**Background**

A large maker of 1/18 radio-controlled cars needs a small steering servo, for new cars and as a spare. It buys 300,000 a year from us and reopens the price every year. The car's receiver already holds the motor drive, the position control and the cut-off, so the servo connects by five wires and has none of these itself.

Our shop moulds plastics and rubber, presses, turns, mills, heads and die-casts small parts, and assembles them. Suppliers cover motors, electrical parts, fasteners, bearings, gears and cable.

**Goals**

- Stall torque of 2 kg cm at 4.8 V.
- 420 degrees a second unloaded at 4.8 V, with 180 degrees of travel between stops.
- A steady pull of 0.4 kg on the car's 15 mm horn.
- Lost motion at the output under 2.5 degrees with the motor held.
- Ex-works price of 1.50 US dollars, falling 3% a year.

**Constraints**

- Mass: 17 g class, at most 19 g with the lead.
- Mounting: two brackets, 29.7 mm apart and 4 mm deep, take the ears from below. The cradle is open along one side and below the brackets. Ear holes are 4.7 mm at 36 mm spacing, opened to the tips by 2.4 mm slots.
- Room: 46 mm over the ears, 15 mm wide, 23 mm below the bracket faces and 17 mm above them.
- Horn: 48 round serrations, 6 mm over the crests and 0.15 mm deep, held by a 2.3 mm tapping screw. The horn has a spring that gives way in a crash.
- Receiver: 4.8 to 6 V of either polarity, at most 0.8 A, for the motor; 3.3 V, at most 1 mA, for position sensing, read as one analogue voltage. The socket has five ways at 1.25 mm pitch.
- Use: dust, grit and damp air, not water. The drive may be stalled briefly at 6 V.
- The lead is packed folded against the servo.

**Design reasoning**

**What the car asks of the output**

1. **Design load.** 2 kg cm is 0.196 N m at 4.8 V. Stall torque rises with voltage, so the parts must bear 0.197 × 6/4.8 = 0.247 N m. On the 15 mm horn that is 16 N. The steady pull needs only 0.4 × 9.81 × 0.015 = 0.059 N m.

2. **Motor and ratio.** I choose a bought brushed motor with flat sides, 12 × 10 × 15 mm: 14,000 rpm free, 1.6 mN m and 0.58 A stalled at 4.8 V. With the gears at 72% efficiency (an estimate), torque needs at least 0.196/(0.0016 × 0.72) = 170:1. Speed allows at most 84,000/420 = 200:1, before any gear drag. The train is 171.2:1, so there is almost no margin on torque, but drag may take 14% of the speed. A 12,000 rpm winding would allow only 171.4:1 and leave drag next to nothing. The faster one costs current: at the same stall torque, 0.5 A becomes 0.5 × 14/12 = 0.58 A.

**Fitting 171:1 between the brackets**

3. **Motor upright, at the end away from the output.** Lying down, it would need a crown gear, whose mesh also depends on the gear's axial place. Upright, its 15 mm fits in the 23 mm below the brackets, and every mesh is a plain spur mesh.

4. **Four meshes, folded onto two pins.** The teeth are 10:46, 10:42, 8:29 and 9:22.
   - Three meshes lose. With the last at 9:22, the other two need √70 = 8.4:1 each. Even at module 0.2, a 10-tooth pinion then needs an 84-tooth wheel, 16.8 mm across, and the room is 15 mm.
   - Four meshes in a row also lose. The centres add up to 25.8 mm; with the motor's 6 mm and 4 mm for a position sensor under the output that makes 36 mm, against 29.7 mm.
   - Folded, the first and third gears share the middle pin, and the second stands on an outer pin only 0.9 mm from the motor's axis. A hood over the motor pinion carries that pin.

5. **Teeth grow toward the output.** Modules run 0.2, 0.25, 0.35 and 0.45 mm, and wheel faces 0.8, 1.5, 2.2 and 3.9 mm. The last pinion bears about 52 N (109 N mm at 2.09 mm radius).

6. **Moulded gears, for the price.** Cut metal gears would be stronger but cost machine time on each piece. The first gear is nylon, the second acetal, the third 30% glass-filled nylon and the output acetal; the motor pinion is stock brass. No mesh pairs like with like, which limits wear. The third gear has the glass because its pinion root sees about 60 MPa at 6 V (an estimate, to be tested), close to acetal's yield of about 65.

**Holding the axes true**

7. **Three-piece case in ABS.** The motor and sensor enter from below and the gears from above, so the middle case is open at both ends, with a 1 mm gear plate between. A two-piece case would close one of those ways in. ABS shrinks little and takes up little water, which suits centres held to 0.03 mm. The body is 29 × 13.2 mm, and the middle case stands 0.1 mm proud at the lower seam.

8. **Both ends of each pin are held.** The pins are pressed into the middle case up to a collar, and their upper ends enter the top cover with 0.01 mm of play. Six crush ribs on the middle case's lip centre that cover. The middle pin is 1.2 mm hardened 420 stainless. Taken as hinged at both ends, it bends under 125 N mm: 125/(π × 1.2³/32) = about 740 MPa, which soft stainless would not stand.

9. **Plain bearings at the output.** The journals are 6.05 mm in the top cover and 3.4 mm in a tower on the gear plate, 9.5 mm apart. Tooth force and horn push together put up to about 55 N on the upper one: 55/(6.05 × 0.95) = 10 MPa. ABS yields at about 40 MPa, so it bears a brief stall and the price of a ball bearing is saved; wear is to be tested. The tower's floor takes the push when the horn is fitted.

10. **Stops.** A lug on the output gear meets two stops in the top cover at ±90 degrees. They touch over 2.3 × 1.0 mm at a 4.1 mm mean lever: 247/4.1/2.3 = 26 MPa at 6 V.

**Telling the receiver the angle**

11. **Potentiometer under the output.** A magnetic angle chip needs a board and usually draws several milliamps. A 5 kilohm track draws 3.3/5000 = 0.66 mA, and its 210 degrees cover the travel. Its flatted shaft enters a ribbed socket in the output gear without turning play. Two pegs and two snap hooks hold its body.

12. **Lead.** Two wires go to the motor and three to the sensor, all 28 AWG. A soft grommet, trapped at the lower seam, squeezes them so that a tug stays off the solder. A 100 nF capacitor across the motor's tabs damps brush noise.

**Making**

- Case pieces: injection-moulded ABS, drafted 0.6 degrees, with 1.2 mm side walls, thinned to 0.9 mm beside the output wheel.
- Gears: injection moulded. The three compound gears have their gates sunk in wells, so that no stub touches a running face.
- Pins: headed with their collar, knurled at the seat, hardened and ground.
- Grommet: injection-moulded TPE.
- Bought: motor, pinion, potentiometer, capacitor, wires, plug and contacts, four 1.4 × 23 mm tapping screws, packing band.

**Assembly and service**

1. Press both pins into the empty middle case, over an anvil.
2. Press the pinion onto the motor shaft and solder the capacitor on.
3. Thread the wires through the grommet and solder them, on an open fixture.
4. Push motor, potentiometer and grommet in from below in one stroke.
5. Grease and stack the first, second and third gears.
6. Back the potentiometer and push the output gear onto its shaft.
7. Lower the top cover over the spline and pins.
8. Fit the bottom cover and drive the four screws from below.
9. Latch the contacts into the plug, test, fold the lead and band it.

For service, the same four screws free both covers, and the gears lift off their pins.

**Check against the brief**

- Stall torque: 0.197 N m worked out against 0.196; to be tested, as it rests on the 72%.
- Speed: to be tested on a greased train. The motor's free speed gives 84,000/171.2 = 491 degrees a second, so gear drag may take up to 71 of them.
- Steady pull: needs 0.059 N m, 30% of stall; heating to be tested.
- Travel: met, 180 degrees.
- Lost motion: about 1.9 degrees estimated; to be tested.
- Mass: 17 g estimated; to be weighed.
- Brackets and room: met. The body is at most 29.2 mm long (limit 29.7) and 13.4 mm wide (15), with 41.2 mm over the ears (46), 20.3 mm below the bracket faces (23) and 14.8 mm above (17). The grommet stands out 1 mm at the output end, below the brackets.
- Ear holes and horn: met, with 4.7 mm holes at 36 mm, 2.4 mm slots, and 48 serrations 6 mm across and 0.15 mm deep.
- Plug: five ways at 1.25 mm. It suits a PicoBlade socket; the buyer must confirm that make.
- Current: met for the sensor, at 3.3/4000 = 0.83 mA with a track 20% low, against 1 mA. Not shown for the motor: 0.58 × 6/4.8 = 0.73 A stalled at 6 V, against 0.8 A, leaves little for scatter and cold. Its supplier must guarantee at most 0.64 A stalled at 4.8 V, even cold; the buyer must say whether the receiver limits the higher peak on reversing.
- Brief 6 V stall: not shown; the third gear's root and the middle pin's upper seat must be tested hot.
- Price: not costed. Moulded gears, plain bearings and stock electrical parts serve it. It must be costed, with the 3% yearly fall, before release.
- Dust and damp: to be tested. The seams have lips, but neither they nor the shaft have seals; if grit enters, the shaft needs one. The first three meshes have 0.04 to 0.05 mm of backlash, which leaves the nylon room to swell.

Weak spots still open:

- The bores and seats need moulds tuned to about 0.01 mm; at ordinary moulding scatter some trains would bind. Trial shots must settle this first.
- The middle pin's upper end presses on the ABS with 52/(1.2 × 1.4) = 31 MPa at a 6 V stall, near its yield, which falls with heat; a thicker pin or a metal sleeve must be worked out.
- Long or hot stalls can deform the teeth, and a crash with a rigid horn can strip them. There is no clutch, so the car's sprung horn and the receiver's cut-off must protect them. The buyer has yet to give the spring's release load and the cut-off's delay.

design.py (build123d, millimetres) builds the pieces and their assembly, and ends with product, the parts list, where each made piece names the folder of its shop programs. Its other words: bodies: what moves as one, the first standing still; joins: how the copies of a body hold; joints: a tree, each at 0 in the pose drawn; stops: copies that meet at the end of a range; couples: gears, screws, belts and cables; cables: drawn only; order: each copy with the way it comes from, and how far; show: about six seconds of the product at work; stands: false if it is held, hung or bolted down; mounted: what a wall, door or bench holds; part_of: the larger machine; in_place: wound, tied or threaded where it sits; yearly: how many are made in a year; spec: the ratings, loads, sizes and flows of such a product; drives: what moves each axis; tools: tool points with their payload. Part 1 of 2:

FILE: design.py
"""Five-wire 17 g steering servo: a three-piece case, a brushed motor, four spur meshes and a potentiometer."""

from collections import namedtuple
from math import acos, cos, degrees, pi, prod, radians, sin, tan

from build123d import *


Pin = namedtuple("Pin", "d length seat collar_d collar")
Teeth = namedtuple("Teeth", "module count angle shift tip foot thinning")

# Case. Heights count from the floor, on which the packing band lies.
LENGTH, WIDTH, CORNER = 29.0, 13.2, 1.0
WALL, SKIN, DRAFT, EDGE = 1.2, 1.0, 0.6, 0.2  # side walls; roof and floor
Z_BASE, Z_LOW_SEAM, Z_SEAM = 0.3, 6.8, 20.1
Z_SHOULDER, Z_ROOF, Z_DECK = 25.9, 28.1, 31.0
SWELL = 0.1  # the middle case stands proud at the lower seam, where its draft starts
LIP, LIP_HEIGHT, LIP_PLAY = 0.5, 0.5, 0.08  # locating lips at both seams, with their play a side
LIP_RIB_D, LIP_RIB_X = 0.6, 10.0  # crush ribs on the upper lip
LEAD_IN = 0.3

# Ears
Z_EAR, EAR_THICK, EAR_SPAN, EAR_CORNER = 20.6, 1.7, 41.2, 0.9
EAR_PITCH, EAR_HOLE, EAR_SLOT = 36.0, 4.7, 2.4

# Roof of the top cover
X_KNEE, X_STEP = -4.9, -0.3
PAD_FOOT, PAD_TOP = (-13.8, 12.5), (-12.5, 12.1)  # front edge and width
X_LABEL, LABEL_LENGTH, LABEL_WIDTH, LABEL_DEPTH = -8.3, 7.3, 11.1, 0.25
DIMPLE_D, DIMPLE_DEPTH, DIMPLE_BLEND, GATE_D, GATE_HEIGHT = 2.6, 0.35, 0.5, 0.9, 0.15
BULGE_D, DECK_CHAMFER, STEP_BLEND = 8.0, 0.8, 0.5
PIP_D, PIP_HEIGHT = 2.5, 0.5
RING_D, RING_HEIGHT = 8.7, 0.25
Z_CEILING, Z_HIGH_CEILING = Z_ROOF - LABEL_DEPTH - SKIN, Z_DECK - SKIN

# Case screws: two diameters of full thread bite in the top cover, and the heads lie within the notches
SCREW_D, SCREW_PITCH, SCREW_LENGTH, SCREW_POINT = 1.4, 0.45, 23.0, 0.5
HEAD_D, HEAD_HEIGHT = 2.5, 0.8
SCREW_X, SCREW_Y = 12.6, 4.7
SCREW_CLEAR, CLEAR_BOSS = 1.8, 1.8  # a through hole and its boss's radius
SCREW_PILOT, PILOT_DEPTH, PILOT_BOSS = 1.15, 4.7, 1.5  # the same in the top cover
Z_NOTCH, NOTCH = 1.2, 3.3

# Gear train, greased: module, teeth of the pinion, teeth of the wheel; 171 : 1 in all
MESHES = ((0.2, 10, 46), (0.25, 10, 42), (0.35, 8, 29), (0.45, 9, 22))
RATIO = prod(wheel / pinion for _, pinion, wheel in MESHES)
X_OUTPUT, X_MIDDLE, X_MOTOR, X_OUTER = 7.0, -0.2, -5.8, -6.7
CENTRES = (X_MIDDLE - X_MOTOR, X_MIDDLE - X_OUTER, X_MIDDLE - X_OUTER, X_OUTPUT - X_MIDDLE)
# Tooth forms: pressure angle, the pinion's shift, tip diameters of pinion and wheel; the wheel's shift fills the centres
FORMS = ((20, 0.2, 2.5, 9.44), (25, 0.3, 3.12, 10.84), (28, 0.55, 3.74, 10.6), (25, 0.27, 5.16, 10.94))
FEET = ((1.82, 8.76), (2.24, 9.96), (2.48, 9.36), (3.68, 9.32))  # diameters at which the flanks of pinion and wheel run into their full round roots
THINNING = ((0.015, 0.035), (0.015, 0.035), (0.01, 0.03), (0.01, 0.01))  # backlash off pinion and wheel, dry as moulded, with room for the nylon to swell

# Fits
# Bores, journals and seats of the train are moulded on ground core pins and lapped inserts, which are tuned by trial shots to +-0.01;
# their centres hold 0.03. Each mesh keeps a contact ratio of 1.1 or more across its play, and the output has 1.9 degrees of lost motion
END_PLAY, HEAD_ROOM, TIP_ROOM = 0.05, 0.1, 0.2  # under each gear; over each stack; round the teeth
BORE_PLAY, HUB_PLAY, JOURNAL_PLAY = 0.03, 0.04, 0.05  # on the diameter: a gear on its pin; the output in its lower and upper bearings
SEAT_PLAY, FREE_PLAY = 0.01, 0.1  # on the diameter: a pin's upper end or the motor's boss in its seat; what doesn't locate
CRUSH, FINE_CRUSH = 0.04, 0.02  # a side, where a rib or slot grips without play

# Gear plate of the middle case, with the seats of the two pins
Z_PLATE, PLATE = 17.4, 1.0
MIDDLE_PIN = Pin(d=1.2, length=13.2, seat=1.6, collar_d=2.2, collar=0.4)
OUTER_PIN = Pin(d=1.0, length=7.0, seat=1.4, collar_d=1.8, collar=0.3)
PIN_GRIP, PIN_CHAMFER, PIN_BOSS_D = 0.01, 0.1, 3.4  # the pins are knurled over the depth of their seats
Z_MIDDLE_SEAT, Z_HOOD = 19.1, 21.25
HOOD_D, CHAMBER_D, Z_CHAMBER = 6.2, 3.4, 19.8
Z_TOWER, TOWER_D, LOWER_JOURNAL, RIB, RIB_HEIGHT = 22.2, 5.3, 2.2, 1.2, 1.4
MOTOR_RIBS, MOTOR_RIB, MOTOR_RIB_DEPTH = (-2.2, 2.2), 1.3, 7.0
HOOK_WIDTH, HOOK_ROOT, HOOK_TIP, HOOK_BARB, HOOK_NOSE, HOOK_WINDOW = 2.4, 1.2, 1.05, 0.3, 1.1, 1.0

# Gears: heights of their steps, from the underside, and the radius at which each is gated
Z_PINION, PINION_LENGTH, PINION_BORE = 18.1, 1.5, 0.98
Z_FIRST, FIRST_WHEEL, FIRST_HEIGHT, FIRST_GATE = 18.6, 0.8, 3.65, 2.9
Z_SECOND, SECOND_WHEEL, SECOND_HEIGHT, SECOND_GATE = 20.7, 1.5, 4.05, 4.15
Z_THIRD, THIRD_WHEEL, THIRD_HEIGHT, THIRD_GATE = 22.45, 2.2, 6.35, 2.8
GEAR_WEB, BELL_D, THRUST_RING_D = 0.8, 4.2, 2.0
WELL_D, WELL_DEPTH = 1.0, 0.2  # a well round each gate keeps its stub under the face
FIRST_THRUST = Z_MIDDLE_SEAT + MIDDLE_PIN.collar + END_PLAY - Z_FIRST
SECOND_THRUST = Z_HOOD + OUTER_PIN.collar + END_PLAY - Z_SECOND

# Output gear
Z_TIP, SPLINE_D, SPLINE_TEETH, SPLINE_DEPTH, SPLINE_ROUND = 35.4, 6.0, 48, 0.15, 0.6  # a fine serration for the car's own horn
HORN_PILOT, HORN_DEPTH, HORN_MOUTH = 1.9, 7.5, 2.7  # for a 2.3 mm tapping screw
HORN_REACH = 15.0  # to the hole for the steering link
HUB_D, JOURNAL_D = 3.4, 6.05  # its lower and upper journals
Z_OUTPUT, OUTPUT_WHEEL = Z_THIRD + THIRD_WHEEL + TIP_ROOM, 3.9
HUB_LENGTH = Z_OUTPUT - (Z_TOWER - LOWER_JOURNAL + END_PLAY)
OUTPUT_ROOM_D = 11.2  # leaves 0.9 of the top cover's side walls
WEB_D, WEB_HUB_D, WEB_DEPTH = 6.8, 4.4, 1.8  # the wheel is cored from below
LUG_WIDTH, LUG_REACH, STOP_WIDTH, STOP_GAP, TRAVEL = 3.0, 5.25, 2.0, 5.9, 90  # lug and stop meet over 2.3 x 1.0: 26 MPa stalled at 6 V
Z_KEY, KEY_PLAY, KEY_RIB_D, KEY_RIB_PITCH = 22.7, 0.04, 0.4, 0.75  # the sensor's socket begins above the lower journal

# Motor of the N20 kind
MOTOR_D, MOTOR_FLATS, MOTOR_LENGTH, END_CAP = 12.0, 10.0, 15.0, 2.0
MOTOR_BOSS_D, MOTOR_BOSS, SHAFT_D = 4.0, 0.6, 1.0
SHAFT_OUT = Z_PINION + PINION_LENGTH - Z_PLATE
TAB_Y, TAB_WIDTH, TAB_THICK, TAB_LENGTH = 3.2, 1.5, 0.2, 0.9
Z_TABS = Z_PLATE - MOTOR_LENGTH - 0.6 * TAB_LENGTH
POST_X, POST_LENGTH, HOLD_ROOM = 4.3, 3.0, 0.15
MOTOR_RPM, MOTOR_STALL, EFFICIENCY = 14000, 0.0016, 0.72  # at 4.8 V, in N m: 0.12 s for 60 degrees before gear drag, and 2 kg cm at the output
VOLTS, MOST_VOLTS = 4.8, 6.0
UNIT_PLAY = 0.05  # between a bought unit and its own shaft

# Potentiometer and capacitor
POT_D, POT_WIDTH, POT_HEIGHT = 9.0, 8.0, 6.5
POT_SHAFT_D, POT_FLATS, POT_KEY, POT_CLEAR_D = 1.6, 1.1, 3.0, 1.8
PEG_D, PEG_R, PEG_ANGLE, PEG_SLOT = 1.0, 3.5, 45, 1.4
POT_LUG_X, POT_LUG_PITCH, POT_LUG = -2.6, 2.4, (0.3, 1.2, 2.5)
Z_CATCH = Z_PLATE - POT_HEIGHT - HOLD_ROOM
CAP_D, CAP_THICK, CAP_LEAD, CAP_REACH, CAP_RISE = 4.5, 2.2, 0.45, 7.3, 2.6

# Lead and grommet
WIRE_D, WAYS = 0.9, 5
WIRE_COLOURS = ("#202020", "#d8442f", "#f2f0f4", "#f0b81e", "#8a6252")
WIRE_LOOP = ((16.9, 0.2, 0.1), (18.9, -0.7, 0.2), (19.7, -2.6, 0.25), (18.7, -4.9, 0.25), (15.8, -6.75, 0.25), (12.4, -7.25, 0.4))  # x, y, rise
WIRE_FAN = ((9.5, (-7.25, 10.2), (-7.25, 6.1)), (5.7, (-7.35, 11.7), (-7.8, 7.7)), (1.6, (-7.95, 12.7), (-8.9, 8.9)))  # x; y and z of the top and bottom wires
NECK, FLANGE, FLANGE_THICK, WIRE_SLOT = (6.3, 2.7), (7.9, 4.3), 1.0, 0.7

# Plug; it mates with a five-way PicoBlade header of 1.25 mm pitch
PLUG_PITCH, PLUG_BODY, PLUG_FLANGE, PLUG_FACE = 1.25, (7.0, 3.3, 2.4), (8.2, 0.7, 3.2), 0.4
BLADE_SLOT, BLADE_DROP, FUNNEL = (0.4, 1.0), 0.35, (0.8, 1.8, 0.2)
FLANGE_NOTCH, Z_FLANGE_NOTCH = (0.25, 1.0), 1.0
LANCE_TIP, LANCE_RISE, LANCE_WINDOW = 1.3, (0.15, 0.6), 0.7
CONTACT, CONTACT_DROP, TANG = (0.8, 3.2, 1.5), 0.1, (0.4, 0.6, 0.5)
PLUG_AT, PLUG_LEAN = (-7.55, -9.9, 11.55), 14

# Packing band: x, y, z and twist along its front run
BAND_WIDTH, BAND_THICK, X_BAND_UNDER = 1.3, 0.3, 10.4
BAND_RUN = ((11.3, -6.66, 30.2, 0), (11.25, -7.1, 27.2, 45), (11.4, -7.3, 24.3, 130), (11.6, -7.4, 20.7, 220), (11.75, -7.7, 17.0, 310), (11.8, -8.05, 13.5, 400),
            (11.8, -8.4, 10.2, 490), (11.6, -8.4, 7.4, 575), (11.4, -8.35, 5.2, 635), (11.4, -8.0, 4.0, 670), (11.5, -7.2, 2.2, 720), (11.1, -6.72, 0.3, 720))

UP = (Align.CENTER, Align.CENTER, Align.MIN)
DOWN = (Align.CENTER, Align.CENTER, Align.MAX)
REARWARD = (Align.CENTER, Align.MIN, Align.CENTER)
SLOPE = tan(radians(DRAFT))


def level(z):
    return Plane.XY.offset(z)


def polar(radius, angle):
    return radius * cos(radians(angle)), radius * sin(radians(angle))


def at_height(shapes, z):
    """Those edges that lie flat at z."""
    return shapes.filter_by(lambda edge: max(abs(edge.position_at(t).Z - z) for t in (0, 0.3, 1)) < 1e-4)


def involute(angle):
    return tan(angle) - angle


def pinion_of(mesh):
    (module, count, _), (angle, shift, tip_d, _) = MESHES[mesh], FORMS[mesh]
    return Teeth(module, count, radians(angle), shift, tip_d / 2, FEET[mesh][0] / 2, THINNING[mesh][0])


def wheel_of(mesh):
    pinion, count, tip_d = pinion_of(mesh), MESHES[mesh][2], FORMS[mesh][3]
    module, angle, both = pinion.module, pinion.angle, pinion.count + count
    working = acos(module * both / 2 * cos(angle) / CENTRES[mesh])
    shifts = (involute(working) - involute(angle)) * both / (2 * tan(angle))
    return pinion._replace(count=count, shift=shifts - pinion.shift, tip=tip_d / 2, foot=FEET[mesh][1] / 2, thinning=THINNING[mesh][1])


def spur(teeth):
    """Outline of an involute spur gear with round roots that are tangent to the flanks; a tooth points along +x."""
    module, count, angle, shift, tip, foot, thinning = teeth
    pitch = module * count / 2
    base = pitch * cos(angle)
    thickness = module * (pi / 2 + 2 * shift * tan(angle)) - thinning
    start, step = max(base, foot), 360 / count
    knots = (start, (2 * start + tip) / 3, tip) if count < 17 else (start, tip)  # a pinion's flank takes two arcs

    def flank(radius, side):
        return radius, side * degrees(thickness / (2 * pitch) + involute(angle) - involute(acos(min(base / radius, 1))))

    with BuildSketch() as outline:
        with BuildLine():
            for tooth in range(count):
                def spot(radius, turn):
                    return polar(radius, tooth * step + turn)
                for side in (-1, 1):
                    arcs = [ThreePointArc(*(spot(*flank(r, side)) for r in (low, (low + high) / 2, high))) for low, high in zip(knots, knots[1:])]
                    lowest = Line(spot(*flank(foot, side)), spot(*flank(start, side))) if start > foot else arcs[0]
                ThreePointArc(spot(*flank(tip, -1)), spot(tip, 0), spot(*flank(tip, 1)))
                TangentArc(lowest @ 0, spot(foot, step + flank(foot, -1)[1]), tangent=-(lowest % 0))
        make_face()
    return outline.sketch


def serration():
    """Outline of the horn's spline, with round crests and roots."""
    step, middle = 360 / SPLINE_TEETH, (SPLINE_D - SPLINE_DEPTH) / 2
    with BuildSketch() as outline:
        with BuildLine():
            for k in range(2 * SPLINE_TEETH):
                peak = middle + (-1) ** k * SPLINE_DEPTH / 2
                ThreePointArc(polar(middle, (k - 0.5) * step / 2), polar(peak, k * step / 2), polar(middle, (k + 0.5) * step / 2))
        make_face()
    return outline.sketch


def flatted(diameter, flats):
    """A circle with two flats, which face +y and -y."""
    with BuildSketch() as outline:
        Circle(diameter / 2)
        Rectangle(2 * diameter, flats, mode=Mode.INTERSECT)
    return outline.sketch


def case_outline(inset=0.0):
    with BuildSketch() as outline:
        RectangleRounded(LENGTH - 2 * inset, WIDTH - 2 * inset, max(CORNER - inset, 0.5))
    return outline.sketch


def room(mouth, floor, inset=WALL, boss_radius=CLEAR_BOSS):
    """The drafted inside of the case between its four screw bosses, from its open end to its floor."""
    with BuildPart() as inside:
        for z, thicker in ((mouth, 0), (floor, SLOPE * abs(floor - mouth))):
            boss = boss_radius + thicker
            with BuildSketch(level(z)):
                Rectangle(LENGTH - 2 * (inset + thicker), WIDTH - 2 * (inset + thicker))
                with GridLocations(2 * (SCREW_X + boss_radius), 2 * (SCREW_Y + boss_radius), 2, 2):
                    RectangleRounded(2 * (boss_radius + boss), 2 * (boss_radius + boss), boss, mode=Mode.SUBTRACT)
        loft(ruled=True)
        upright = inside.edges() - at_height(inside.edges(), mouth) - at_height(inside.edges(), floor)
        fillet(upright.filter_by(lambda edge: abs(edge.center().X) > SCREW_X + EDGE or abs(edge.center().Y) > SCREW_Y + EDGE), 2 * EDGE)
        fillet(at_height(inside.edges(), floor), LEAD_IN)
    return inside.part


def screw_places(z):
    return [(x, y, z) for x in (-SCREW_X, SCREW_X) for y in (-SCREW_Y, SCREW_Y)]


def socket(diameter, depth, draft=0.0, flare=LEAD_IN / 2):
    """A hole along +z from z = 0, with a lead-in at its mouth."""
    with BuildPart() as tool:
        with BuildSketch(Plane.XZ):
            Polygon((0, 0), (diameter / 2 + flare, 0), (diameter / 2, LEAD_IN), (diameter / 2 - tan(radians(draft)) * depth, depth), (0, depth), align=None)
        revolve(axis=Axis.Z)
    return tool.part


def gate_well(radius):
    """The well in a gear's underside in which its pin gate breaks off. It lies on -x, so that the weld line runs through the unstressed middle of a tooth."""
    with BuildPart() as tool:
        with Locations((-radius, 0, 0)):
            Cone(WELL_D / 2, (WELL_D - WELL_DEPTH) / 2, WELL_DEPTH, align=UP)
    return tool.part


def lead_notch():
    # The seat of the grommet's neck, half in the middle case and half in the bottom cover
    with BuildPart() as tool:
        with BuildSketch(Plane.YZ.offset(LENGTH / 2 - WALL - LEAD_IN)):
            with Locations((0, Z_LOW_SEAM)):
                SlotOverall(*NECK, rotation=90)
        extrude(amount=2 * WALL)
    return tool.part


def under_slope(drop):
    """All that lies under the sloping shoulder and the low roof, lowered by drop."""
    rise = (Z_ROOF - Z_SHOULDER) / (X_KNEE + LENGTH / 2)
    with BuildPart() as tool:
        with BuildSketch(Plane.XZ):
            Polygon((-LENGTH, 0), (LENGTH, 0), (LENGTH, Z_ROOF - drop), (X_KNEE, Z_ROOF - drop), (-LENGTH, Z_SHOULDER - rise * LENGTH / 2 - drop), align=None)
        extrude(amount=WIDTH, both=True)
    return tool.part


def pad(inset, top):
    """The bevelled pad over the second gear, or the room in it."""
    with BuildPart() as tool:
        for z, (front, width) in ((Z_SHOULDER - LEAD_IN - inset, PAD_FOOT), (top, PAD_TOP)):
            with BuildSketch(level(z)):
                with Locations((front + inset, 0)):
                    RectangleRounded(X_STEP - front - inset, width - 2 * inset, LEAD_IN, align=(Align.MIN, Align.CENTER))
        loft(ruled=True)
        fillet(at_height(tool.edges(), top), EDGE)
    return tool.part


def deck_outline(z, inset):
    """The tall part of the top cover at height z, with its bulge round the last pinion."""
    side, step = SLOPE * (z - Z_EAR) + inset, X_STEP + inset
    with BuildSketch(level(z)) as outline:
        with Locations((step, 0)):
            Rectangle(LENGTH / 2 - side - step, WIDTH - 2 * side, align=(Align.MIN, Align.CENTER))
        with Locations((X_MIDDLE, 0)):
            Circle(BULGE_D / 2 - inset)
        fillet(outline.vertices().filter_by_position(Axis.X, step - EDGE, step + EDGE), STEP_BLEND)
        fillet(outline.vertices().group_by(Axis.X)[-1], max(CORNER - side, STEP_BLEND))
    return outline.sketch


def top_cover_skin():
    with BuildPart() as shoulder:
        extrude(level(Z_EAR) * case_outline(), amount=Z_ROOF - Z_EAR, taper=DRAFT)
        add(under_slope(0), mode=Mode.INTERSECT)
        slope, roof = shoulder.faces().filter_by(GeomType.PLANE).sort_by(Axis.Z)[-2:]
        fillet(slope.edges().sort_by(Axis.X)[:-1] + roof.edges().filter_by(Axis.X), EDGE)
        split(bisect_by=Plane.YZ.offset(X_OUTPUT), keep=Keep.BOTTOM)
    with BuildPart() as skin:
        loft([deck_outline(Z_EAR, 0), deck_outline(Z_DECK - DECK_CHAMFER, 0), deck_outline(Z_DECK, DECK_CHAMFER)], ruled=True)
        add(shoulder.part)
        add(pad(0, Z_ROOF))
        extrude(level(Z_SEAM) * case_outline(), amount=Z_EAR - Z_SEAM)
        add(ears())

        # A blend at the foot of the bulge and the step
        foot = at_height(skin.edges(), Z_ROOF).filter_by(lambda edge: edge.center().X > X_MIDDLE - BULGE_D / 2 - EDGE and abs(edge.center().Y) < WIDTH / 2 - CORNER)
        fillet(foot, EDGE)

        # Ring round the output, and the pip over the middle pin
        with Locations((X_OUTPUT, 0, Z_DECK)):
            Cylinder(RING_D / 2, RING_HEIGHT, align=UP)
        fillet(at_height(skin.edges(), Z_DECK + RING_HEIGHT), EDGE)
        with Locations((X_MIDDLE, 0, Z_DECK)):
            Cylinder(PIP_D / 2, PIP_HEIGHT, align=UP)
        fillet(at_height(skin.edges(), Z_DECK + PIP_HEIGHT), 2 * EDGE)

        # Label recess, with the gate's dimple in its middle
        floor = Z_ROOF - LABEL_DEPTH
        with BuildSketch(level(floor)):
            with Locations((X_LABEL, 0)):
                RectangleRounded(LABEL_LENGTH, LABEL_WIDTH, LEAD_IN)
        extrude(amount=LABEL_DEPTH, mode=Mode.SUBTRACT)
        with BuildSketch(Plane.XZ.shift_origin((X_LABEL, 0, floor))):
            with BuildLine():
                Polyline((DIMPLE_D / 2, 0), (0, 0), (0, GATE_HEIGHT - DIMPLE_DEPTH), (GATE_D / 2, GATE_HEIGHT - DIMPLE_DEPTH), (GATE_D / 2, -DIMPLE_DEPTH))
                TangentArc((GATE_D / 2, -DIMPLE_DEPTH), (DIMPLE_D / 2, 0), tangent=(1, 0))
            make_face()
        revolve(axis=Axis((X_LABEL, 0, 0), (0, 0, 1)), mode=Mode.SUBTRACT)
        fillet(at_height(skin.edges(), floor).filter_by(lambda edge: edge.is_closed), DIMPLE_BLEND)
    return skin.part


def ears():
    with BuildPart() as plate:
        with BuildSketch(level(Z_EAR)):
            RectangleRounded(EAR_SPAN, WIDTH, EAR_CORNER)
        extrude(amount=EAR_THICK, taper=DRAFT)
        with BuildSketch(level(Z_EAR)):
            with PolarLocations(EAR_PITCH / 2, 2):
                Circle(EAR_HOLE / 2)
                Rectangle(EAR_HOLE, EAR_SLOT, align=(Align.MIN, Align.CENTER))
        extrude(amount=EAR_THICK, mode=Mode.SUBTRACT)
        fillet(at_height(plate.edges(), Z_EAR + EAR_THICK), EDGE)
    return plate.part


def make_top_cover():
    with BuildPart() as gear_room:
        add(room(Z_SEAM, Z_HIGH_CEILING, boss_radius=PILOT_BOSS))
        with BuildPart(mode=Mode.INTERSECT):
            add(under_slope(Z_ROOF - Z_CEILING))
            add(pad(SKIN, Z_CEILING))
            with Locations((X_STEP + SKIN, 0, 0)):
                Box(LENGTH, WIDTH, Z_DECK, align=(Align.MIN, Align.CENTER, Align.MIN))
            with Locations((X_MIDDLE, 0, 0)):
                Cylinder(BULGE_D / 2 - SKIN, Z_DECK, align=UP)

        # The side walls are scalloped for the three largest wheels
        for x, clear, top in ((X_OUTER, wheel_of(1).tip + TIP_ROOM, Z_SECOND + SECOND_WHEEL + LEAD_IN),
                              (X_MIDDLE, wheel_of(2).tip + TIP_ROOM, Z_THIRD + THIRD_WHEEL + LEAD_IN), (X_OUTPUT, OUTPUT_ROOM_D / 2, Z_HIGH_CEILING)):
            with Locations((x, 0, Z_SEAM)):
                Cone(clear + SLOPE * (top - Z_SEAM), clear, top - Z_SEAM, align=UP)

    with BuildPart() as cover:
        add(top_cover_skin())
        add(gear_room.part, mode=Mode.SUBTRACT)
        extrude(level(Z_SEAM) * case_outline(WALL - LIP - LIP_PLAY), amount=LIP_HEIGHT, mode=Mode.SUBTRACT)

        # The wall follows the gate's dimple
        with Locations((X_LABEL, 0, Z_CEILING)):
            Cone(DIMPLE_D / 2, DIMPLE_D / 2 + DIMPLE_DEPTH, DIMPLE_DEPTH, align=DOWN)

        # Close sockets for the upper ends of the gear pins, with wide mouths that find them as the cover is lowered
        for x, pin, seat, gear_top, ceiling in ((X_MIDDLE, MIDDLE_PIN, Z_MIDDLE_SEAT, Z_THIRD + THIRD_HEIGHT, Z_HIGH_CEILING),
                                                (X_OUTER, OUTER_PIN, Z_HOOD, Z_SECOND + SECOND_HEIGHT, Z_CEILING)):
            face = gear_top + HEAD_ROOM
            with Locations((x, 0, face)):
                Cylinder(PIN_BOSS_D / 2, ceiling - face, align=UP)
                add(socket(pin.d + SEAT_PLAY, seat - pin.seat + pin.length + HEAD_ROOM - face, flare=LEAD_IN), mode=Mode.SUBTRACT)

        # Two stops for the output's lug, which also keep the wheel down, and the output's upper bearing
        underside, span = Z_OUTPUT + OUTPUT_WHEEL + HEAD_ROOM, WIDTH - WALL
        with BuildSketch(level(underside)):
            with Locations((X_OUTPUT - (LUG_WIDTH + STOP_WIDTH) / 2, 0)):
                Rectangle(STOP_WIDTH, span)
                Rectangle(STOP_WIDTH, STOP_GAP, mode=Mode.SUBTRACT)
        extrude(amount=Z_HIGH_CEILING - underside)
        with Locations((X_OUTPUT, 0, Z_HIGH_CEILING)):
            add(socket(JOURNAL_D + JOURNAL_PLAY, 2 * WALL), mode=Mode.SUBTRACT)

        # Pilot holes for the case screws
        with Locations(*screw_places(Z_SEAM + LIP_HEIGHT)):
            add(socket(SCREW_PILOT, PILOT_DEPTH, DRAFT), mode=Mode.SUBTRACT)
    return cover.part


def hook_window():
    """The opening above a hook's barb, through which the mould forms it; about the potentiometer's axis."""
    with BuildPart() as tool:
        with BuildSketch(level(Z_CATCH)):
            with Locations((POT_WIDTH / 2, 0)):
                Rectangle(HOOK_WINDOW, HOOK_WIDTH, align=(Align.MAX, Align.CENTER))
        extrude(amount=Z_PLATE + PLATE - Z_CATCH, taper=-DRAFT)
    return tool.part


def hook():
    """A snap hook that holds the potentiometer under the plate; about the potentiometer's axis."""
    face, catch = POT_WIDTH / 2, Z_CATCH
    with BuildPart() as arm:
        with BuildSketch(Plane.XZ):
            Polygon((face, Z_PLATE), (face, catch), (face - HOOK_BARB, catch), (face - HOOK_BARB, catch - LEAD_IN), (face + EDGE, catch - HOOK_NOSE),
                    (face + HOOK_TIP, catch - HOOK_NOSE), (face + HOOK_ROOT, Z_PLATE), align=None)
        extrude(amount=HOOK_WIDTH, both=True)
        with BuildSketch(level(Z_PLATE)):
            Rectangle(LENGTH, HOOK_WIDTH)
        extrude(amount=catch - HOOK_NOSE - Z_PLATE, taper=DRAFT, mode=Mode.INTERSECT)
    return arm.part


def make_middle_case():
    plate_top, rim = Z_PLATE + PLATE, Z_SEAM + LIP_HEIGHT
    with BuildPart() as ribs:
        with BuildSketch(level(Z_PLATE)):
            with Locations(*((X_MOTOR + x, 0) for x in MOTOR_RIBS)):
                Rectangle(MOTOR_RIB, WIDTH - WALL)
            with Locations((X_MOTOR, 0)):
                Rectangle(LENGTH / 2 + X_MOTOR - WALL / 2, MOTOR_RIB, align=(Align.MAX, Align.CENTER))
        extrude(amount=-MOTOR_RIB_DEPTH, taper=DRAFT)
        sections = ((0, 0), (MOTOR_RIB_DEPTH - WALL, 2 * SLOPE * MOTOR_RIB_DEPTH), (MOTOR_RIB_DEPTH, 3 * LEAD_IN))
        loft([Pos(X_MOTOR, 0, Z_PLATE - down) * flatted(MOTOR_D + FREE_PLAY + wider, MOTOR_FLATS - 2 * CRUSH + wider) for down, wider in sections], ruled=True, mode=Mode.SUBTRACT)

    # The hood over the pinion and the tower under the output, both cut away for the first wheel
    with BuildPart() as pillars:
        for x, d, top in ((X_OUTER, HOOD_D, Z_HOOD), (X_OUTPUT, TOWER_D, Z_TOWER)):
            with Locations((x, 0, plate_top)):
                Cone(d / 2, d / 2 - SLOPE * (top - plate_top), top - plate_top, align=UP)
        clear = wheel_of(0).tip + TIP_ROOM
        with Locations((X_MIDDLE, 0, plate_top)):
            Cone(clear, clear + SLOPE * (Z_TOWER - plate_top), Z_TOWER - plate_top, align=UP, mode=Mode.SUBTRACT)

    with BuildPart() as lip_rib:
        Cylinder(LIP_RIB_D / 2, LIP_HEIGHT - EDGE / 2, align=UP)
        chamfer(at_height(lip_rib.edges(), LIP_HEIGHT - EDGE / 2), 0.75 * EDGE)

    with BuildPart() as case:
        extrude(level(Z_LOW_SEAM) * case_outline(-SWELL), amount=Z_SEAM - Z_LOW_SEAM, taper=DRAFT)
        extrude(level(Z_SEAM) * case_outline(WALL - LIP), amount=LIP_HEIGHT)
        chamfer(at_height(case.edges(), rim), EDGE / 2)
        add(room(rim, plate_top), mode=Mode.SUBTRACT)
        add(room(Z_LOW_SEAM, Z_PLATE, WALL - SWELL), mode=Mode.SUBTRACT)
        extrude(level(Z_LOW_SEAM) * case_outline(WALL - LIP - LIP_PLAY), amount=LIP_HEIGHT, mode=Mode.SUBTRACT)
        add(lead_notch(), mode=Mode.SUBTRACT)
        with Locations(*screw_places(Z_LOW_SEAM + LIP_HEIGHT)):
            add(socket(SCREW_CLEAR, rim - Z_LOW_SEAM, DRAFT), mode=Mode.SUBTRACT)

        # The upper lip is relieved under the second wheel's teeth
        with Locations((X_OUTER, 0, rim - TIP_ROOM)):
            Cylinder(wheel_of(1).tip + TIP_ROOM, TIP_ROOM, align=UP, mode=Mode.SUBTRACT)

        # Six crush ribs on the upper lip centre the top cover, and with it the upper ends of all three axes
        inset = WALL - LIP - LIP_PLAY - FINE_CRUSH + LIP_RIB_D / 2
        with Locations((0, 0, Z_SEAM)):
            with GridLocations(2 * LIP_RIB_X, WIDTH - 2 * inset, 2, 2):
                add(lip_rib.part)
            with GridLocations(LENGTH - 2 * inset, 0, 2, 1):
                add(lip_rib.part)

        # Motor pocket, the close seat of the motor's boss, and the pinion's chamber
        add(ribs.part)
        add(pillars.part)
        with Locations((X_MOTOR, 0, Z_PLATE)):
            add(socket(MOTOR_BOSS_D + SEAT_PLAY, PLATE), mode=Mode.SUBTRACT)
            Cylinder(CHAMBER_D / 2, Z_CHAMBER - Z_PLATE, align=UP, mode=Mode.SUBTRACT)

        # Seats of the gear pins, open right through; each pin is pressed home to its collar
        with Locations((X_MIDDLE, 0, plate_top)):
            Cylinder(PIN_BOSS_D / 2, Z_MIDDLE_SEAT - plate_top, align=UP)
        for x, pin, top, bottom in ((X_MIDDLE, MIDDLE_PIN, Z_MIDDLE_SEAT, Z_PLATE), (X_OUTER, OUTER_PIN, Z_HOOD, Z_CHAMBER)):
            with Locations(Location((x, 0, top), (180, 0, 0))):
                add(socket(pin.d - PIN_GRIP, top - bottom, flare=PIN_CHAMFER), mode=Mode.SUBTRACT)

        # The ribbed tower is the output's lower bearing, and its floor takes the push on the horn; the sensor's shaft passes clear
        with Locations((X_OUTPUT, 0, plate_top)):
            Box(RIB, WIDTH - WALL, RIB_HEIGHT, align=UP)
        with Locations(Location((X_OUTPUT, 0, Z_TOWER), (180, 0, 0))):
            add(socket(HUB_D + HUB_PLAY, LOWER_JOURNAL), mode=Mode.SUBTRACT)
        with Locations((X_OUTPUT, 0, Z_PLATE)):
            add(socket(POT_CLEAR_D + FREE_PLAY, Z_TOWER - Z_PLATE, DRAFT), mode=Mode.SUBTRACT)

        # Seat of the potentiometer: two slots that grip its pegs, and two hooks
        with BuildSketch(level(Z_PLATE)):
            with Locations((X_OUTPUT, 0)):
                with PolarLocations(PEG_R, 2, PEG_ANGLE):
                    SlotOverall(PEG_SLOT, PEG_D - 2 * CRUSH)
        extrude(amount=PLATE, mode=Mode.SUBTRACT)
        with Locations((X_OUTPUT, 0, 0)):
            with PolarLocations(0, 2):
                add(hook())
                add(hook_window(), mode=Mode.SUBTRACT)
    return case.part


def make_bottom_cover():
    floor, rim = Z_BASE + SKIN, Z_LOW_SEAM + LIP_HEIGHT
    with BuildPart() as cover:
        extrude(level(Z_LOW_SEAM) * case_outline(), amount=Z_BASE - Z_LOW_SEAM, taper=DRAFT)
        fillet(at_height(cover.edges(), Z_BASE), EDGE)
        extrude(level(Z_LOW_SEAM) * case_outline(WALL - LIP), amount=LIP_HEIGHT)
        chamfer(at_height(cover.edges(), rim), EDGE / 2)
        add(room(rim, floor), mode=Mode.SUBTRACT)
        add(lead_notch(), mode=Mode.SUBTRACT)

        # Corner notches and holes for the screws
        with BuildSketch(level(Z_BASE)):
            with GridLocations(LENGTH, WIDTH, 2, 2):
                RectangleRounded(2 * NOTCH, 2 * NOTCH, NOTCH - (LENGTH / 2 - SCREW_X))
        extrude(amount=Z_NOTCH - Z_BASE, mode=Mode.SUBTRACT)
        with Locations(*(Location(place, (180, 0, 0)) for place in screw_places(rim))):
            add(socket(SCREW_CLEAR - EDGE / 2, rim, DRAFT), mode=Mode.SUBTRACT)

        # Two posts keep the motor from dropping out of its seat
        with Locations((X_MOTOR, 0, floor)):
            with GridLocations(2 * POST_X, 0, 2, 1):
                Box(RIB, POST_LENGTH, Z_PLATE - MOTOR_LENGTH - HOLD_ROOM - floor, align=UP)
    return cover.part


def make_motor_pinion():
    # A stock brass pinion, pressed on until the ram meets the end of the motor's shaft
    with BuildPart() as pinion:
        extrude(spur(pinion_of(0)), amount=PINION_LENGTH)
        add(socket(PINION_BORE, PINION_LENGTH, flare=PIN_CHAMFER), mode=Mode.SUBTRACT)
    return pinion.part


def make_first_gear():
    # A bell over the middle pin's boss; it stands on that pin's collar, and a ring inside its pinion's roots carries the third gear
    with BuildPart() as gear:
        extrude(spur(wheel_of(0)), amount=FIRST_WHEEL)
        Cylinder(BELL_D / 2 + GEAR_WEB, FIRST_THRUST + GEAR_WEB, align=UP)
        fillet(at_height(gear.edges(), FIRST_THRUST + GEAR_WEB), 2 * EDGE)
        fillet(at_height(gear.edges(), FIRST_WHEEL).sort_by(SortBy.LENGTH)[-1], LEAD_IN)
        extrude(spur(pinion_of(1)), amount=FIRST_HEIGHT)
        Cylinder(THRUST_RING_D / 2, Z_THIRD - END_PLAY - Z_FIRST, align=UP)
        add(socket(BELL_D, FIRST_THRUST), mode=Mode.SUBTRACT)
        fillet(at_height(gear.edges(), FIRST_THRUST), EDGE)
        with Locations((0, 0, FIRST_THRUST)):
            add(socket(MIDDLE_PIN.d + BORE_PLAY, FIRST_HEIGHT), mode=Mode.SUBTRACT)
        add(gate_well(FIRST_GATE), mode=Mode.SUBTRACT)
    return gear.part


def make_second_gear():
    # Its wheel is recessed for the hood, and stands on the outer pin's collar
    ceiling = SECOND_WHEEL - GEAR_WEB
    with BuildPart() as gear:
        extrude(spur(wheel_of(1)), amount=SECOND_WHEEL)
        extrude(spur(pinion_of(2)), amount=SECOND_HEIGHT)
        add(socket(HOOD_D + 2 * TIP_ROOM, ceiling), mode=Mode.SUBTRACT)
        fillet(at_height(gear.edges(), ceiling), EDGE)
        Cylinder(OUTER_PIN.collar_d / 2 + TIP_ROOM, SECOND_THRUST, align=UP, mode=Mode.SUBTRACT)
        with Locations((0, 0, SECOND_THRUST)):
            add(socket(OUTER_PIN.d + BORE_PLAY, SECOND_HEIGHT), mode=Mode.SUBTRACT)
        add(gate_well(SECOND_GATE), mode=Mode.SUBTRACT)
    return gear.part


def make_third_gear():
    # High on the middle pin, with its pinion in the cover's bulge
    with BuildPart() as gear:
        extrude(spur(wheel_of(2)), amount=THIRD_WHEEL)
        extrude(spur(pinion_of(3)), amount=THIRD_HEIGHT)
        add(socket(MIDDLE_PIN.d + BORE_PLAY, THIRD_HEIGHT), mode=Mode.SUBTRACT)
        add(gate_well(THIRD_GATE), mode=Mode.SUBTRACT)
    return gear.part


def make_output_gear():
    # Wheel, stop lug, two journals and spline in one
    lug, spline, tip = Z_HIGH_CEILING - HEAD_ROOM - END_PLAY - Z_OUTPUT, Z_DECK + RING_HEIGHT - Z_OUTPUT, Z_TIP - Z_OUTPUT
    with BuildPart() as gear:
        extrude(serration(), amount=tip)
        with BuildPart(mode=Mode.INTERSECT) as envelope:
            Cylinder(JOURNAL_D / 2, tip, align=UP)
            fillet(at_height(envelope.edges(), tip), SPLINE_ROUND)
        Cylinder(JOURNAL_D / 2, spline, align=UP)
        extrude(spur(wheel_of(3)), amount=OUTPUT_WHEEL)

        # The lug fills out three teeth that never come into mesh
        Box(LUG_REACH, LUG_WIDTH, lug, align=(Align.MIN, Align.CENTER, Align.MIN))
        split(bisect_by=Plane.YZ.offset(LUG_REACH), keep=Keep.BOTTOM)

        with BuildPart(mode=Mode.SUBTRACT) as web:
            with BuildSketch():
                Circle(WEB_D / 2)
                Circle(WEB_HUB_D / 2, mode=Mode.SUBTRACT)
            extrude(amount=WEB_DEPTH)
            fillet(at_height(web.edges(), WEB_DEPTH), 2 * EDGE)

        # The hub's end runs in the tower, so that no tooth force reaches the sensor
        neck, key = Z_OUTPUT - Z_TOWER, Z_KEY - Z_OUTPUT
        Cone(HUB_D / 2, HUB_D / 2 + SLOPE * neck, neck, align=DOWN)
        fillet(at_height(gear.edges(), 0).filter_by(GeomType.CIRCLE).filter_by(lambda edge: edge.is_closed).sort_by(SortBy.RADIUS)[0], LEAD_IN)
        with Locations((0, 0, -neck)):
            Cylinder(HUB_D / 2, HUB_LENGTH - neck, align=DOWN)
        chamfer(at_height(gear.edges(), -HUB_LENGTH), EDGE)

        # Flatted socket for the potentiometer's shaft; two ribs near the edges of each flat take up all turning play
        with BuildSketch(level(key)):
            add(flatted(POT_SHAFT_D + FREE_PLAY, POT_FLATS + KEY_PLAY))
            with GridLocations(KEY_RIB_PITCH, POT_FLATS - 2 * FINE_CRUSH + KEY_RIB_D, 2, 2):
                Circle(KEY_RIB_D / 2, mode=Mode.SUBTRACT)
        extrude(amount=POT_KEY, mode=Mode.SUBTRACT)
        with Locations((0, 0, -HUB_LENGTH)):
            add(socket(POT_CLEAR_D, HUB_LENGTH + key), mode=Mode.SUBTRACT)
        with Locations((0, 0, key)):
            Cone(POT_CLEAR_D / 2, POT_FLATS / 2 - EDGE / 2, 2 * EDGE, align=UP, mode=Mode.SUBTRACT)

        # Pilot hole for the horn's screw
        with Locations((0, 0, tip)):
            Cone(HORN_PILOT / 2 - SLOPE * HORN_DEPTH, HORN_PILOT / 2, HORN_DEPTH, align=DOWN, mode=Mode.SUBTRACT)
            Cone(HORN_PILOT / 2 - EDGE, HORN_MOUTH / 2, 2 * LEAD_IN, align=DOWN, mode=Mode.SUBTRACT)
    return gear.part


def gear_pin(sizes):
    # A headed collar stops the press, sets the pin square and carries the gear
    # Its lower end has a rolled knurl, which is drawn plain
    with BuildPart() as pin:
        Cylinder(sizes.d / 2, sizes.length, align=UP)
        with Locations((0, 0, sizes.seat)):
            Cylinder(sizes.collar_d / 2, sizes.collar, align=UP)
        ends = at_height(pin.edges(), 0) + at_height(pin.edges(), sizes.length)
        chamfer(ends + pin.edges().filter_by(GeomType.CIRCLE).group_by(SortBy.RADIUS)[-1], PIN_CHAMFER)
    return pin.part


def make_middle_pin():
    return gear_pin(MIDDLE_PIN)


def make_outer_pin():
    return gear_pin(OUTER_PIN)


def make_grommet():
    # Squeezes the five wires in a row, so that a pull stays off the solder joints; z = 0 is the case's outer face, and the row lies along x
    wall = WALL + SWELL
    with BuildPart() as grommet:
        with BuildSketch():
            SlotOverall(*NECK)
        extrude(amount=-wall)
        for z, height in ((0, FLANGE_THICK), (-wall, -FLANGE_THICK)):
            with BuildSketch(level(z)):
                SlotOverall(*FLANGE)
            extrude(amount=height)
        fillet(at_height(grommet.edges(), FLANGE_THICK), 2 * EDGE)
        with BuildSketch():
            SlotOverall(WAYS * WIRE_D, WIRE_SLOT)
        extrude(amount=2 * (wall + FLANGE_THICK), both=True, mode=Mode.SUBTRACT)
    return grommet.part


def make_motor():
    """Can, end cap and solder tabs; z = 0 is its front face."""
    with BuildPart() as motor:
        extrude(flatted(MOTOR_D, MOTOR_FLATS), amount=END_CAP - MOTOR_LENGTH)
        chamfer(at_height(motor.edges(), 0), LEAD_IN)
        extrude(level(-MOTOR_LENGTH) * flatted(MOTOR_D - EDGE, MOTOR_FLATS - EDGE), amount=END_CAP)
        Cylinder(MOTOR_BOSS_D / 2, MOTOR_BOSS, align=UP)
        with Locations((0, 0, -MOTOR_LENGTH)):
            Cylinder(MOTOR_BOSS_D / 2, MOTOR_BOSS, align=DOWN)
            with GridLocations(0, 2 * TAB_Y, 1, 2):
                Box(TAB_WIDTH, TAB_THICK, TAB_LENGTH, align=DOWN)
            Cylinder((SHAFT_D + UNIT_PLAY) / 2, MOTOR_LENGTH + MOTOR_BOSS, align=UP, mode=Mode.SUBTRACT)
    return motor.part


def make_motor_shaft():
    with BuildPart() as rotor:
        with Locations((0, 0, SHAFT_OUT)):
            Cylinder(SHAFT_D / 2, SHAFT_OUT + MOTOR_LENGTH - END_PLAY, align=DOWN)
        chamfer(rotor.edges().filter_by(GeomType.CIRCLE), PIN_CHAMFER)
    return rotor.part


def make_potentiometer():
    """Body with two flats, two pegs and three solder lugs; z = 0 is its mounting face."""
    with BuildPart() as pot:
        extrude(flatted(POT_D, POT_WIDTH).rotate(Axis.Z, 90), amount=-POT_HEIGHT)
        chamfer(at_height(pot.edges(), 0), LEAD_IN)
        with PolarLocations(PEG_R, 2, PEG_ANGLE):
            Cylinder(PEG_D / 2, PLATE, align=UP)
        chamfer(at_height(pot.edges(), PLATE), EDGE)
        with Locations((POT_LUG_X, 0, -POT_HEIGHT)):
            with GridLocations(0, POT_LUG_PITCH, 1, 3):
                Box(*POT_LUG, align=DOWN)
        Cylinder((POT_SHAFT_D + UNIT_PLAY) / 2, POT_HEIGHT - WALL, align=DOWN, mode=Mode.SUBTRACT)
    return pot.part


def make_potentiometer_shaft():
    # Its shoulder and its tip both stay clear of the output gear, so that a push on the horn goes into the tower
    shoulder = Z_KEY - TIP_ROOM - Z_PLATE
    with BuildPart() as shaft:
        with Locations((0, 0, shoulder)):
            Cylinder(POT_SHAFT_D / 2, shoulder + POT_HEIGHT - WALL - END_PLAY, align=DOWN)
        extrude(level(shoulder) * flatted(POT_SHAFT_D, POT_FLATS), amount=POT_KEY)
        chamfer(at_height(shaft.edges(), shoulder + POT_KEY), EDGE)
    return shaft.part


def make_capacitor():
    """A ceramic disc that stands upright beside the motor, clear of the sensor's lugs; its two legs reach down and along -x to the motor's tabs."""
    y = TAB_Y - (TAB_THICK + CAP_LEAD) / 2
    with BuildPart() as capacitor:
        Cylinder(CAP_D / 2, CAP_THICK, rotation=(0, 90, 0))
        fillet(capacitor.edges().filter_by(GeomType.CIRCLE), CAP_THICK / 4)
        for side in (-1, 1):
            with BuildLine() as leg:
                FilletPolyline((0, side * CAP_D / 8, -CAP_D / 8), (0, side * y, -CAP_RISE), (-CAP_REACH - TAB_WIDTH / 2, side * y, -CAP_RISE), radius=2 * CAP_LEAD)
            with BuildSketch(Plane(leg.line @ 0, z_dir=leg.line % 0)):
                Circle(CAP_LEAD / 2)
            sweep(path=leg.line)
    return capacitor.part


def make_case_screw():
    """Pan head with a cross recess, and a blunt point; the shank points to -z."""
    with BuildPart() as screw:
        Cylinder(HEAD_D / 2, HEAD_HEIGHT, align=UP)
        fillet(at_height(screw.edges(), HEAD_HEIGHT), HEAD_HEIGHT / 2)
        Cylinder(SCREW_D / 2, SCREW_LENGTH - SCREW_POINT, align=DOWN)
        with Locations((0, 0, -SCREW_LENGTH)):
            Cone(SCREW_D / 3, SCREW_D / 2, SCREW_POINT, align=UP)
        with Locations((0, 0, HEAD_HEIGHT)):
            for turn in (0, 90):
                Box(SCREW_D, SCREW_D / 4, HEAD_HEIGHT / 2, rotation=(0, 0, turn), align=DOWN, mode=Mode.SUBTRACT)
    return screw.part


def make_plug_housing():
    """The row lies along x, the wires leave along +y from the mating face at y = 0, and the lances are on top."""
    depth, top = PLUG_BODY[1], PLUG_BODY[2] / 2
    ways = GridLocations(PLUG_PITCH, 0, WAYS, 1).locations

    # Each blade's slot has a funnel, which breaks through the housing's lower edge
    with BuildPart() as funnel:
        with BuildSketch(Plane.XZ):
            with Locations((0, -BLADE_DROP - EDGE)):
                Rectangle(*FUNNEL[:2])
        with BuildSketch(Plane.XZ.offset(-FUNNEL[2])):
            with Locations((0, -BLADE_DROP)):
                Rectangle(*BLADE_SLOT)
        loft(ruled=True)

    with BuildPart() as housing:
        Box(*PLUG_BODY, align=REARWARD)
        fillet(housing.edges().filter_by(Plane.XZ).group_by(Axis.Y)[0], EDGE)
        with Locations((0, depth, LANCE_RISE[1] / 2)):
            Box(*PLUG_FLANGE, align=REARWARD)
        with Locations((0, depth, Z_FLANGE_NOTCH)):
            with GridLocations(PLUG_FLANGE[0], 0, 2, 1):
                Box(2 * FLANGE_NOTCH[0], PLUG_FLANGE[1], FLANGE_NOTCH[1], align=REARWARD, mode=Mode.SUBTRACT)
        with BuildSketch(*(Plane.YZ.offset(way.position.X) for way in ways)):
            Polygon((LANCE_TIP, top), (depth, top), (depth, top + LANCE_RISE[1]), (LANCE_TIP, top + LANCE_RISE[0]), align=None)
        extrude(amount=CONTACT[0] / 2, both=True)
        with Locations(*ways):
            add(funnel.part, mode=Mode.SUBTRACT)
            with Locations((0, PLUG_FACE, -CONTACT_DROP)):
                Box(CONTACT[0], 2 * depth, CONTACT[2], align=REARWARD, mode=Mode.SUBTRACT)
            with Locations((0, 0, -BLADE_DROP)):
                Box(BLADE_SLOT[0], PLUG_FACE, BLADE_SLOT[1], align=REARWARD, mode=Mode.SUBTRACT)
            with Locations((0, LANCE_TIP - LANCE_WINDOW, top)):
                Box(CONTACT[0], LANCE_WINDOW, 2 * top - CONTACT[2] / 2, align=REARWARD, mode=Mode.SUBTRACT)
    return housing.part


def make_crimp_socket():
    """A folded box contact, with a tang that the housing's lance catches."""
    with BuildPart() as contact:
        Box(*CONTACT, align=REARWARD)
        with Locations((0, 0, CONTACT_DROP - BLADE_DROP)):
            Box(BLADE_SLOT[0], CONTACT[1] / 2, BLADE_SLOT[1], align=REARWARD, mode=Mode.SUBTRACT)
        with Locations((0, LANCE_TIP - PLUG_FACE, CONTACT[2] / 2)):
            Box(*TANG, align=(Align.CENTER, Align.MAX, Align.MIN))
    return contact.part


def make_packing_band():
    # A flat elastic loop round the case and the lead, twisted twice along its front run
    half, top_side = BAND_WIDTH / 2, WIDTH / 2 - SLOPE * (Z_DECK - Z_EAR)
    (x_top, y_top, z_top, _), (x_low, y_low, z_low, _) = BAND_RUN[0], BAND_RUN[-1]
    t, crown, back = BAND_THICK, Z_DECK + RING_HEIGHT, WIDTH / 2 + SWELL
    corners = ((x_top, (y_top + t / 2, z_top), (y_top - t / 2, z_top)),
               (x_top, (DECK_CHAMFER - top_side, Z_DECK), (DECK_CHAMFER - top_side - t / 2, Z_DECK + t)),
               (x_top, (-SPLINE_D / 2, crown), (-SPLINE_D / 2, crown + t)),
               (x_top, (SPLINE_D / 2, crown), (SPLINE_D / 2, crown + t)),
               (x_top, (top_side - DECK_CHAMFER, Z_DECK), (top_side - DECK_CHAMFER + t / 2, Z_DECK + t)),
               (x_top, (-y_top - t / 2, z_top), (-y_top + t / 2, z_top + t / 2)),
               (X_BAND_UNDER, (back, Z_LOW_SEAM), (back + t, Z_LOW_SEAM)),
               (X_BAND_UNDER, (-y_low - t / 2, Z_BASE), (-y_low, 0)),
               (X_BAND_UNDER, (-SCREW_Y, Z_BASE), (-SCREW_Y, 0)),
               (x_low, (y_low + t / 2, z_low), (y_low, 0)))
    with BuildPart() as band:
        loft([Face(Wire.make_polygon([(x - half, *a), (x + half, *a), (x + half, *b), (x - half, *b)])) for x, a, b in corners], ruled=True)
        rows = [tuple(p + (q - p) * k / 3 for p, q in zip(a, b)) for a, b in zip(BAND_RUN, BAND_RUN[1:]) for k in range(3)]
        for x, y, z, twist in (*rows, (x_low, y_low, z_low - t / 2, BAND_RUN[-1][3])):
            with BuildSketch(level(z)):
                with Locations((x, y)):
                    Rectangle(BAND_WIDTH, t, rotation=-twist)
        loft()
    return band.part


def meshing(turn, mesh, toward):
    """How far a pinion is turned to mesh with its wheel, which is turned by turn and lies in the direction toward."""
    _, pinion, wheel = MESHES[mesh]
    return (toward + (180 - (turn - toward - 180) * wheel) / pinion) % (360 / pinion)


THIRD_TURN = meshing(0, 3, 0)
SECOND_TURN = meshing(THIRD_TURN, 2, 0)
FIRST_TURN = meshing(SECOND_TURN, 1, 180)
PINION_TURN = meshing(FIRST_TURN, 0, 0)
PLUG = Plane(PLUG_AT, x_dir=(0, -sin(radians(PLUG_LEAN)), -cos(radians(PLUG_LEAN))), z_dir=(0, -cos(radians(PLUG_LEAN)), sin(radians(PLUG_LEAN)))).location
SOCKETS = [PLUG * Location(((way - (WAYS - 1) / 2) * PLUG_PITCH, PLUG_FACE, -CONTACT_DROP)) for way in range(WAYS)]

def wire(way):
    """One wire of the lead, from its solder joint through the grommet and round the case to its crimp socket."""
    z, share = Z_LOW_SEAM + ((WAYS - 1) / 2 - way) * WIRE_D, way / (WAYS - 1)
    mouth = LENGTH / 2 - WALL - FLANGE_THICK
    if way < 3:  # to a lug of the potentiometer
        x, y, lug = X_OUTPUT + POT_LUG_X + POT_LUG[0] / 2, (-1, 1, 0)[way] * POT_LUG_PITCH, Z_PLATE - POT_HEIGHT - POT_LUG[2] + WIRE_D / 2
        inside = [(x, y, lug), (x + 3.4, 0.6 * y, z + 0.4 * (lug - z))]
    else:  # to a motor tab
        side, y = 2 * way - 7, TAB_Y + (TAB_THICK + WIRE_D) / 2
        inside = [(X_MOTOR, side * y, Z_TABS), (0, side * y, Z_TABS), (3.5, side * y, Z_TABS + 0.5), (6.5, side * (y - 0.5), (z + Z_TABS) / 2), (9.3, side * 1.3, z - 0.4)]
    through = [(mouth, 0, z), (LENGTH / 2 + SWELL + FLANGE_THICK, 0, z)]
    loop = [(x, y, z + rise) for x, y, rise in WIRE_LOOP]
    fan = [(x, *(p + (q - p) * share for p, q in zip(top, bottom))) for x, top, bottom in WIRE_FAN]
    crimp = tuple((SOCKETS[way] * Location((0, CONTACT[1], 0))).position)
    points = [Vector(p) for p in (*inside, *through, *loop, *fan, crimp)]
    ways = [Vector(1, 0, 0), *(((b - a).normalized() + (c - b).normalized()).normalized() for a, b, c in zip(points, points[1:], points[2:])), Vector(-1, 0, 0)]
    ways[len(inside)] = ways[len(inside) + 1] = Vector(1, 0, 0)
    return {"d": WIRE_D, "finish": f"{WIRE_COLOURS[way]} plastic", "through": [["case", list(p), list(w)] for p, w in zip(points, ways)]}


if __name__ == "__main__":
    screw, contact = make_case_screw(), make_crimp_socket()
    assembly = Compound(children=[
        Location() * make_middle_case(),  # Middle case-1
        Location() * make_top_cover(),  # Top cover-1
        Location() * make_bottom_cover(),  # Bottom cover-1
        *[Location(place, (180, 0, 0)) * screw for place in screw_places(Z_NOTCH)],  # Case screw
        Location((X_MOTOR, 0, Z_PLATE)) * make_motor(),  # Motor-1
        Location((X_MOTOR, 0, Z_PLATE)) * make_motor_shaft(),  # Motor shaft-1
        Location((X_MOTOR, 0, Z_PINION), (0, 0, PINION_TURN)) * make_motor_pinion(),  # Motor pinion-1
        Location((X_MOTOR + CAP_REACH, 0, Z_TABS + CAP_RISE)) * make_capacitor(),  # Capacitor-1
        Location((X_OUTPUT, 0, Z_PLATE)) * make_potentiometer(),  # Potentiometer-1
        Location((X_OUTPUT, 0, Z_PLATE)) * make_potentiometer_shaft(),  # Potentiometer shaft-1
        Location((X_MIDDLE, 0, Z_MIDDLE_SEAT - MIDDLE_PIN.seat)) * make_middle_pin(),  # Middle pin-1
        Location((X_OUTER, 0, Z_HOOD - OUTER_PIN.seat)) * make_outer_pin(),  # Outer pin-1
        Location((X_MIDDLE, 0, Z_FIRST), (0, 0, FIRST_TURN)) * make_first_gear(),  # First gear-1
        Location((X_OUTER, 0, Z_SECOND), (0, 0, SECOND_TURN)) * make_second_gear(),  # Second gear-1
        Location((X_MIDDLE, 0, Z_THIRD), (0, 0, THIRD_TURN)) * make_third_gear(),  # Third gear-1
        Location((X_OUTPUT, 0, Z_OUTPUT)) * make_output_gear(),  # Output gear-1
        Location((LENGTH / 2 + SWELL, 0, Z_LOW_SEAM), (0, 90, 0)) * make_grommet(),  # Grommet-1
        PLUG * make_plug_housing(),  # Plug housing-1
        *[place * contact for place in SOCKETS],  # Crimp socket
        Location() * make_packing_band(),  # Packing band-1
    ])

MOTOR = "brushed DC motor N20, 4.8 V, 14000 rpm, 1.6 mN m, 0.58 A stalled"
POT = "servo potentiometer 9 mm, 5k linear, 210 degrees, flatted 1.6 mm shaft"
STALL = MOTOR_STALL * RATIO * EFFICIENCY
MOST_STALL = STALL * MOST_VOLTS / VOLTS
TRAIN = (("rotor", "Motor pinion-1"), ("first gear", "First gear-1"), ("second gear", "Second gear-1"), ("third gear", "Third gear-1"), ("output", "Output gear-1"))
CONTACTS = [f"Crimp socket-{way + 1}" for way in range(WAYS)]
product = {
    "name": "Five-wire 17 g steering servo",
    "yearly": 300000,
    "pieces": {
        "Top cover": {"folder": "top_cover", "material": "ABS", "finish": "#1b1b1e plastic"},
        "Middle case": {"folder": "middle_case", "material": "ABS", "finish": "#1b1b1e plastic"},
        "Bottom cover": {"folder": "bottom_cover", "material": "ABS", "finish": "#1b1b1e plastic"},
        "First gear": {"folder": "first_gear", "material": "PA6", "finish": "#e2e3cb plastic"},
        "Second gear": {"folder": "second_gear", "material": "acetal (POM)", "finish": "white plastic"},
        "Third gear": {"folder": "third_gear", "material": "PA6-GF30", "finish": "#d9d2b4 plastic"},
        "Output gear": {"folder": "output_gear", "material": "acetal (POM)", "finish": "#e2e3cb plastic"},
        "Middle pin": {"folder": "middle_pin", "material": "stainless steel 420", "finish": "steel"},
        "Outer pin": {"folder": "outer_pin", "material": "stainless steel 420", "finish": "steel"},
        "Grommet": {"folder": "grommet", "material": "TPE", "finish": "black rubber"},
        "Case screw": {"bought": f"pan head micro tapping screw for plastics {SCREW_D} x {SCREW_LENGTH:g}, blunt point", "material": "steel", "finish": "blackened steel", "grams": 0.25,
                       "threads": [{"male": True, "d": SCREW_D, "pitch": -SCREW_PITCH, "from": [0, 0, 0], "to": [0, 0, -SCREW_LENGTH]}]},
        "Motor": {"bought": MOTOR, "material": "steel", "finish": "zinc steel", "grams": 6.9},  # with its magnets and the armature's mass
        "Motor shaft": {"bought": MOTOR, "material": "steel", "finish": "steel", "grams": 0.11},
        "Motor pinion": {"bought": f"brass motor pinion, module {MESHES[0][0]}, {MESHES[0][1]} teeth, {PINION_LENGTH} long, press fit on a {SHAFT_D:g} mm shaft", "material": "brass", "finish": "brass", "grams": 0.03},
        "Potentiometer": {"bought": POT, "material": "PBT-GF30", "finish": "green plastic", "grams": 0.9},
        "Potentiometer shaft": {"bought": POT, "material": "brass", "finish": "brass", "grams": 0.21},
        "Capacitor": {"bought": "ceramic disc capacitor 100 nF 25 V", "material": "ceramic", "finish": "#c9792b paint", "grams": 0.12},
        "Plug housing": {"bought": "crimp plug housing, 5 ways, 1.25 mm pitch", "material": "PA6", "finish": "white plastic", "grams": 0.06},  # PA66
        "Crimp socket": {"bought": "crimp socket terminal for 1.25 mm housings, 28 AWG, 1 A", "material": "phosphor bronze", "finish": "tin", "grams": 0.015},
        "Packing band": {"bought": "clear elastic band 1.3 x 0.3", "material": "TPU", "finish": "#d9d8bd plastic", "grams": 0.04},  # clear, with a yellow tint
    },
    "bodies": {
        "case": ["Middle case-1"],
        "output": ["Output gear-1", "Potentiometer shaft-1"],
        "third gear": ["Third gear-1"],
        "second gear": ["Second gear-1"],
        "first gear": ["First gear-1"],
        "rotor": ["Motor shaft-1", "Motor pinion-1"],
    },
    "joins": [
        ["Motor pinion-1", "Motor shaft-1", "press"],
        ["Middle pin-1", "Middle case-1", "press"],
        ["Outer pin-1", "Middle case-1", "press"],
        ["Potentiometer-1", "Middle case-1", "snap"],
        ["Capacitor-1", "Motor-1", "solder"],
        ["Packing band-1", "Top cover-1", "tie"],  # no knot: a closed loop that holds by its own stretch, and comes off before use
        *[[copy, "Plug housing-1", "snap"] for copy in CONTACTS],
    ],
    "joints": [
        {"name": "output", "type": "hinge", "on": "case", "moves": "output", "at": [X_OUTPUT, 0, Z_DECK], "axis": [0, 0, 1], "range": [-TRAVEL, TRAVEL]},
        *[{"name": body, "type": "hinge", "on": "case", "moves": body, "at": [x, 0, z], "axis": [0, 0, 1]}
          for body, x, z in (("third gear", X_MIDDLE, Z_THIRD), ("second gear", X_OUTER, Z_SECOND), ("first gear", X_MIDDLE, Z_FIRST), ("rotor", X_MOTOR, Z_PINION))],
    ],
    "stops": [{"joint": "output", "at": end, "between": ["Output gear-1", "Top cover-1"]} for end in (-TRAVEL, TRAVEL)],
    "couples": [{"follows": TRAIN[k][0], "drive": TRAIN[k + 1][0], "ratio": -MESHES[k][2] / MESHES[k][1], "between": [TRAIN[k][1], TRAIN[k + 1][1]]} for k in (3, 2, 1, 0)],
    "drives": [{"joint": "output", "by": ["Motor-1", "Motor shaft-1"], "rated": round(STALL / 3, 3), "peak": round(STALL, 3), "speed": round(6 * MOTOR_RPM / RATIO), "brake": False}],
    "tools": [{"on": "Output gear-1", "at": [X_OUTPUT + HORN_REACH, 0, Z_TIP], "payload_kg": 0.4}],
    # Both rails come from the car's receiver, which holds the H-bridge, the position loop and the cut-off
    # Motor rail: 4.8 to 6 V of either sign, 0.58 A stalled at 4.8 V and 0.73 A at 6 V; yellow and brown wires to the motor's tabs, with 100 nF across them
    # Sensor rail: 3.3 V, 0.7 mA; black and red wires to the ends of the track, white from the wiper to the receiver's analogue input
    # The 28 AWG wires and the sockets bear 1 A; the servo has no board, brake or stop button of its own
    "cables": [wire(way) for way in range(WAYS)],
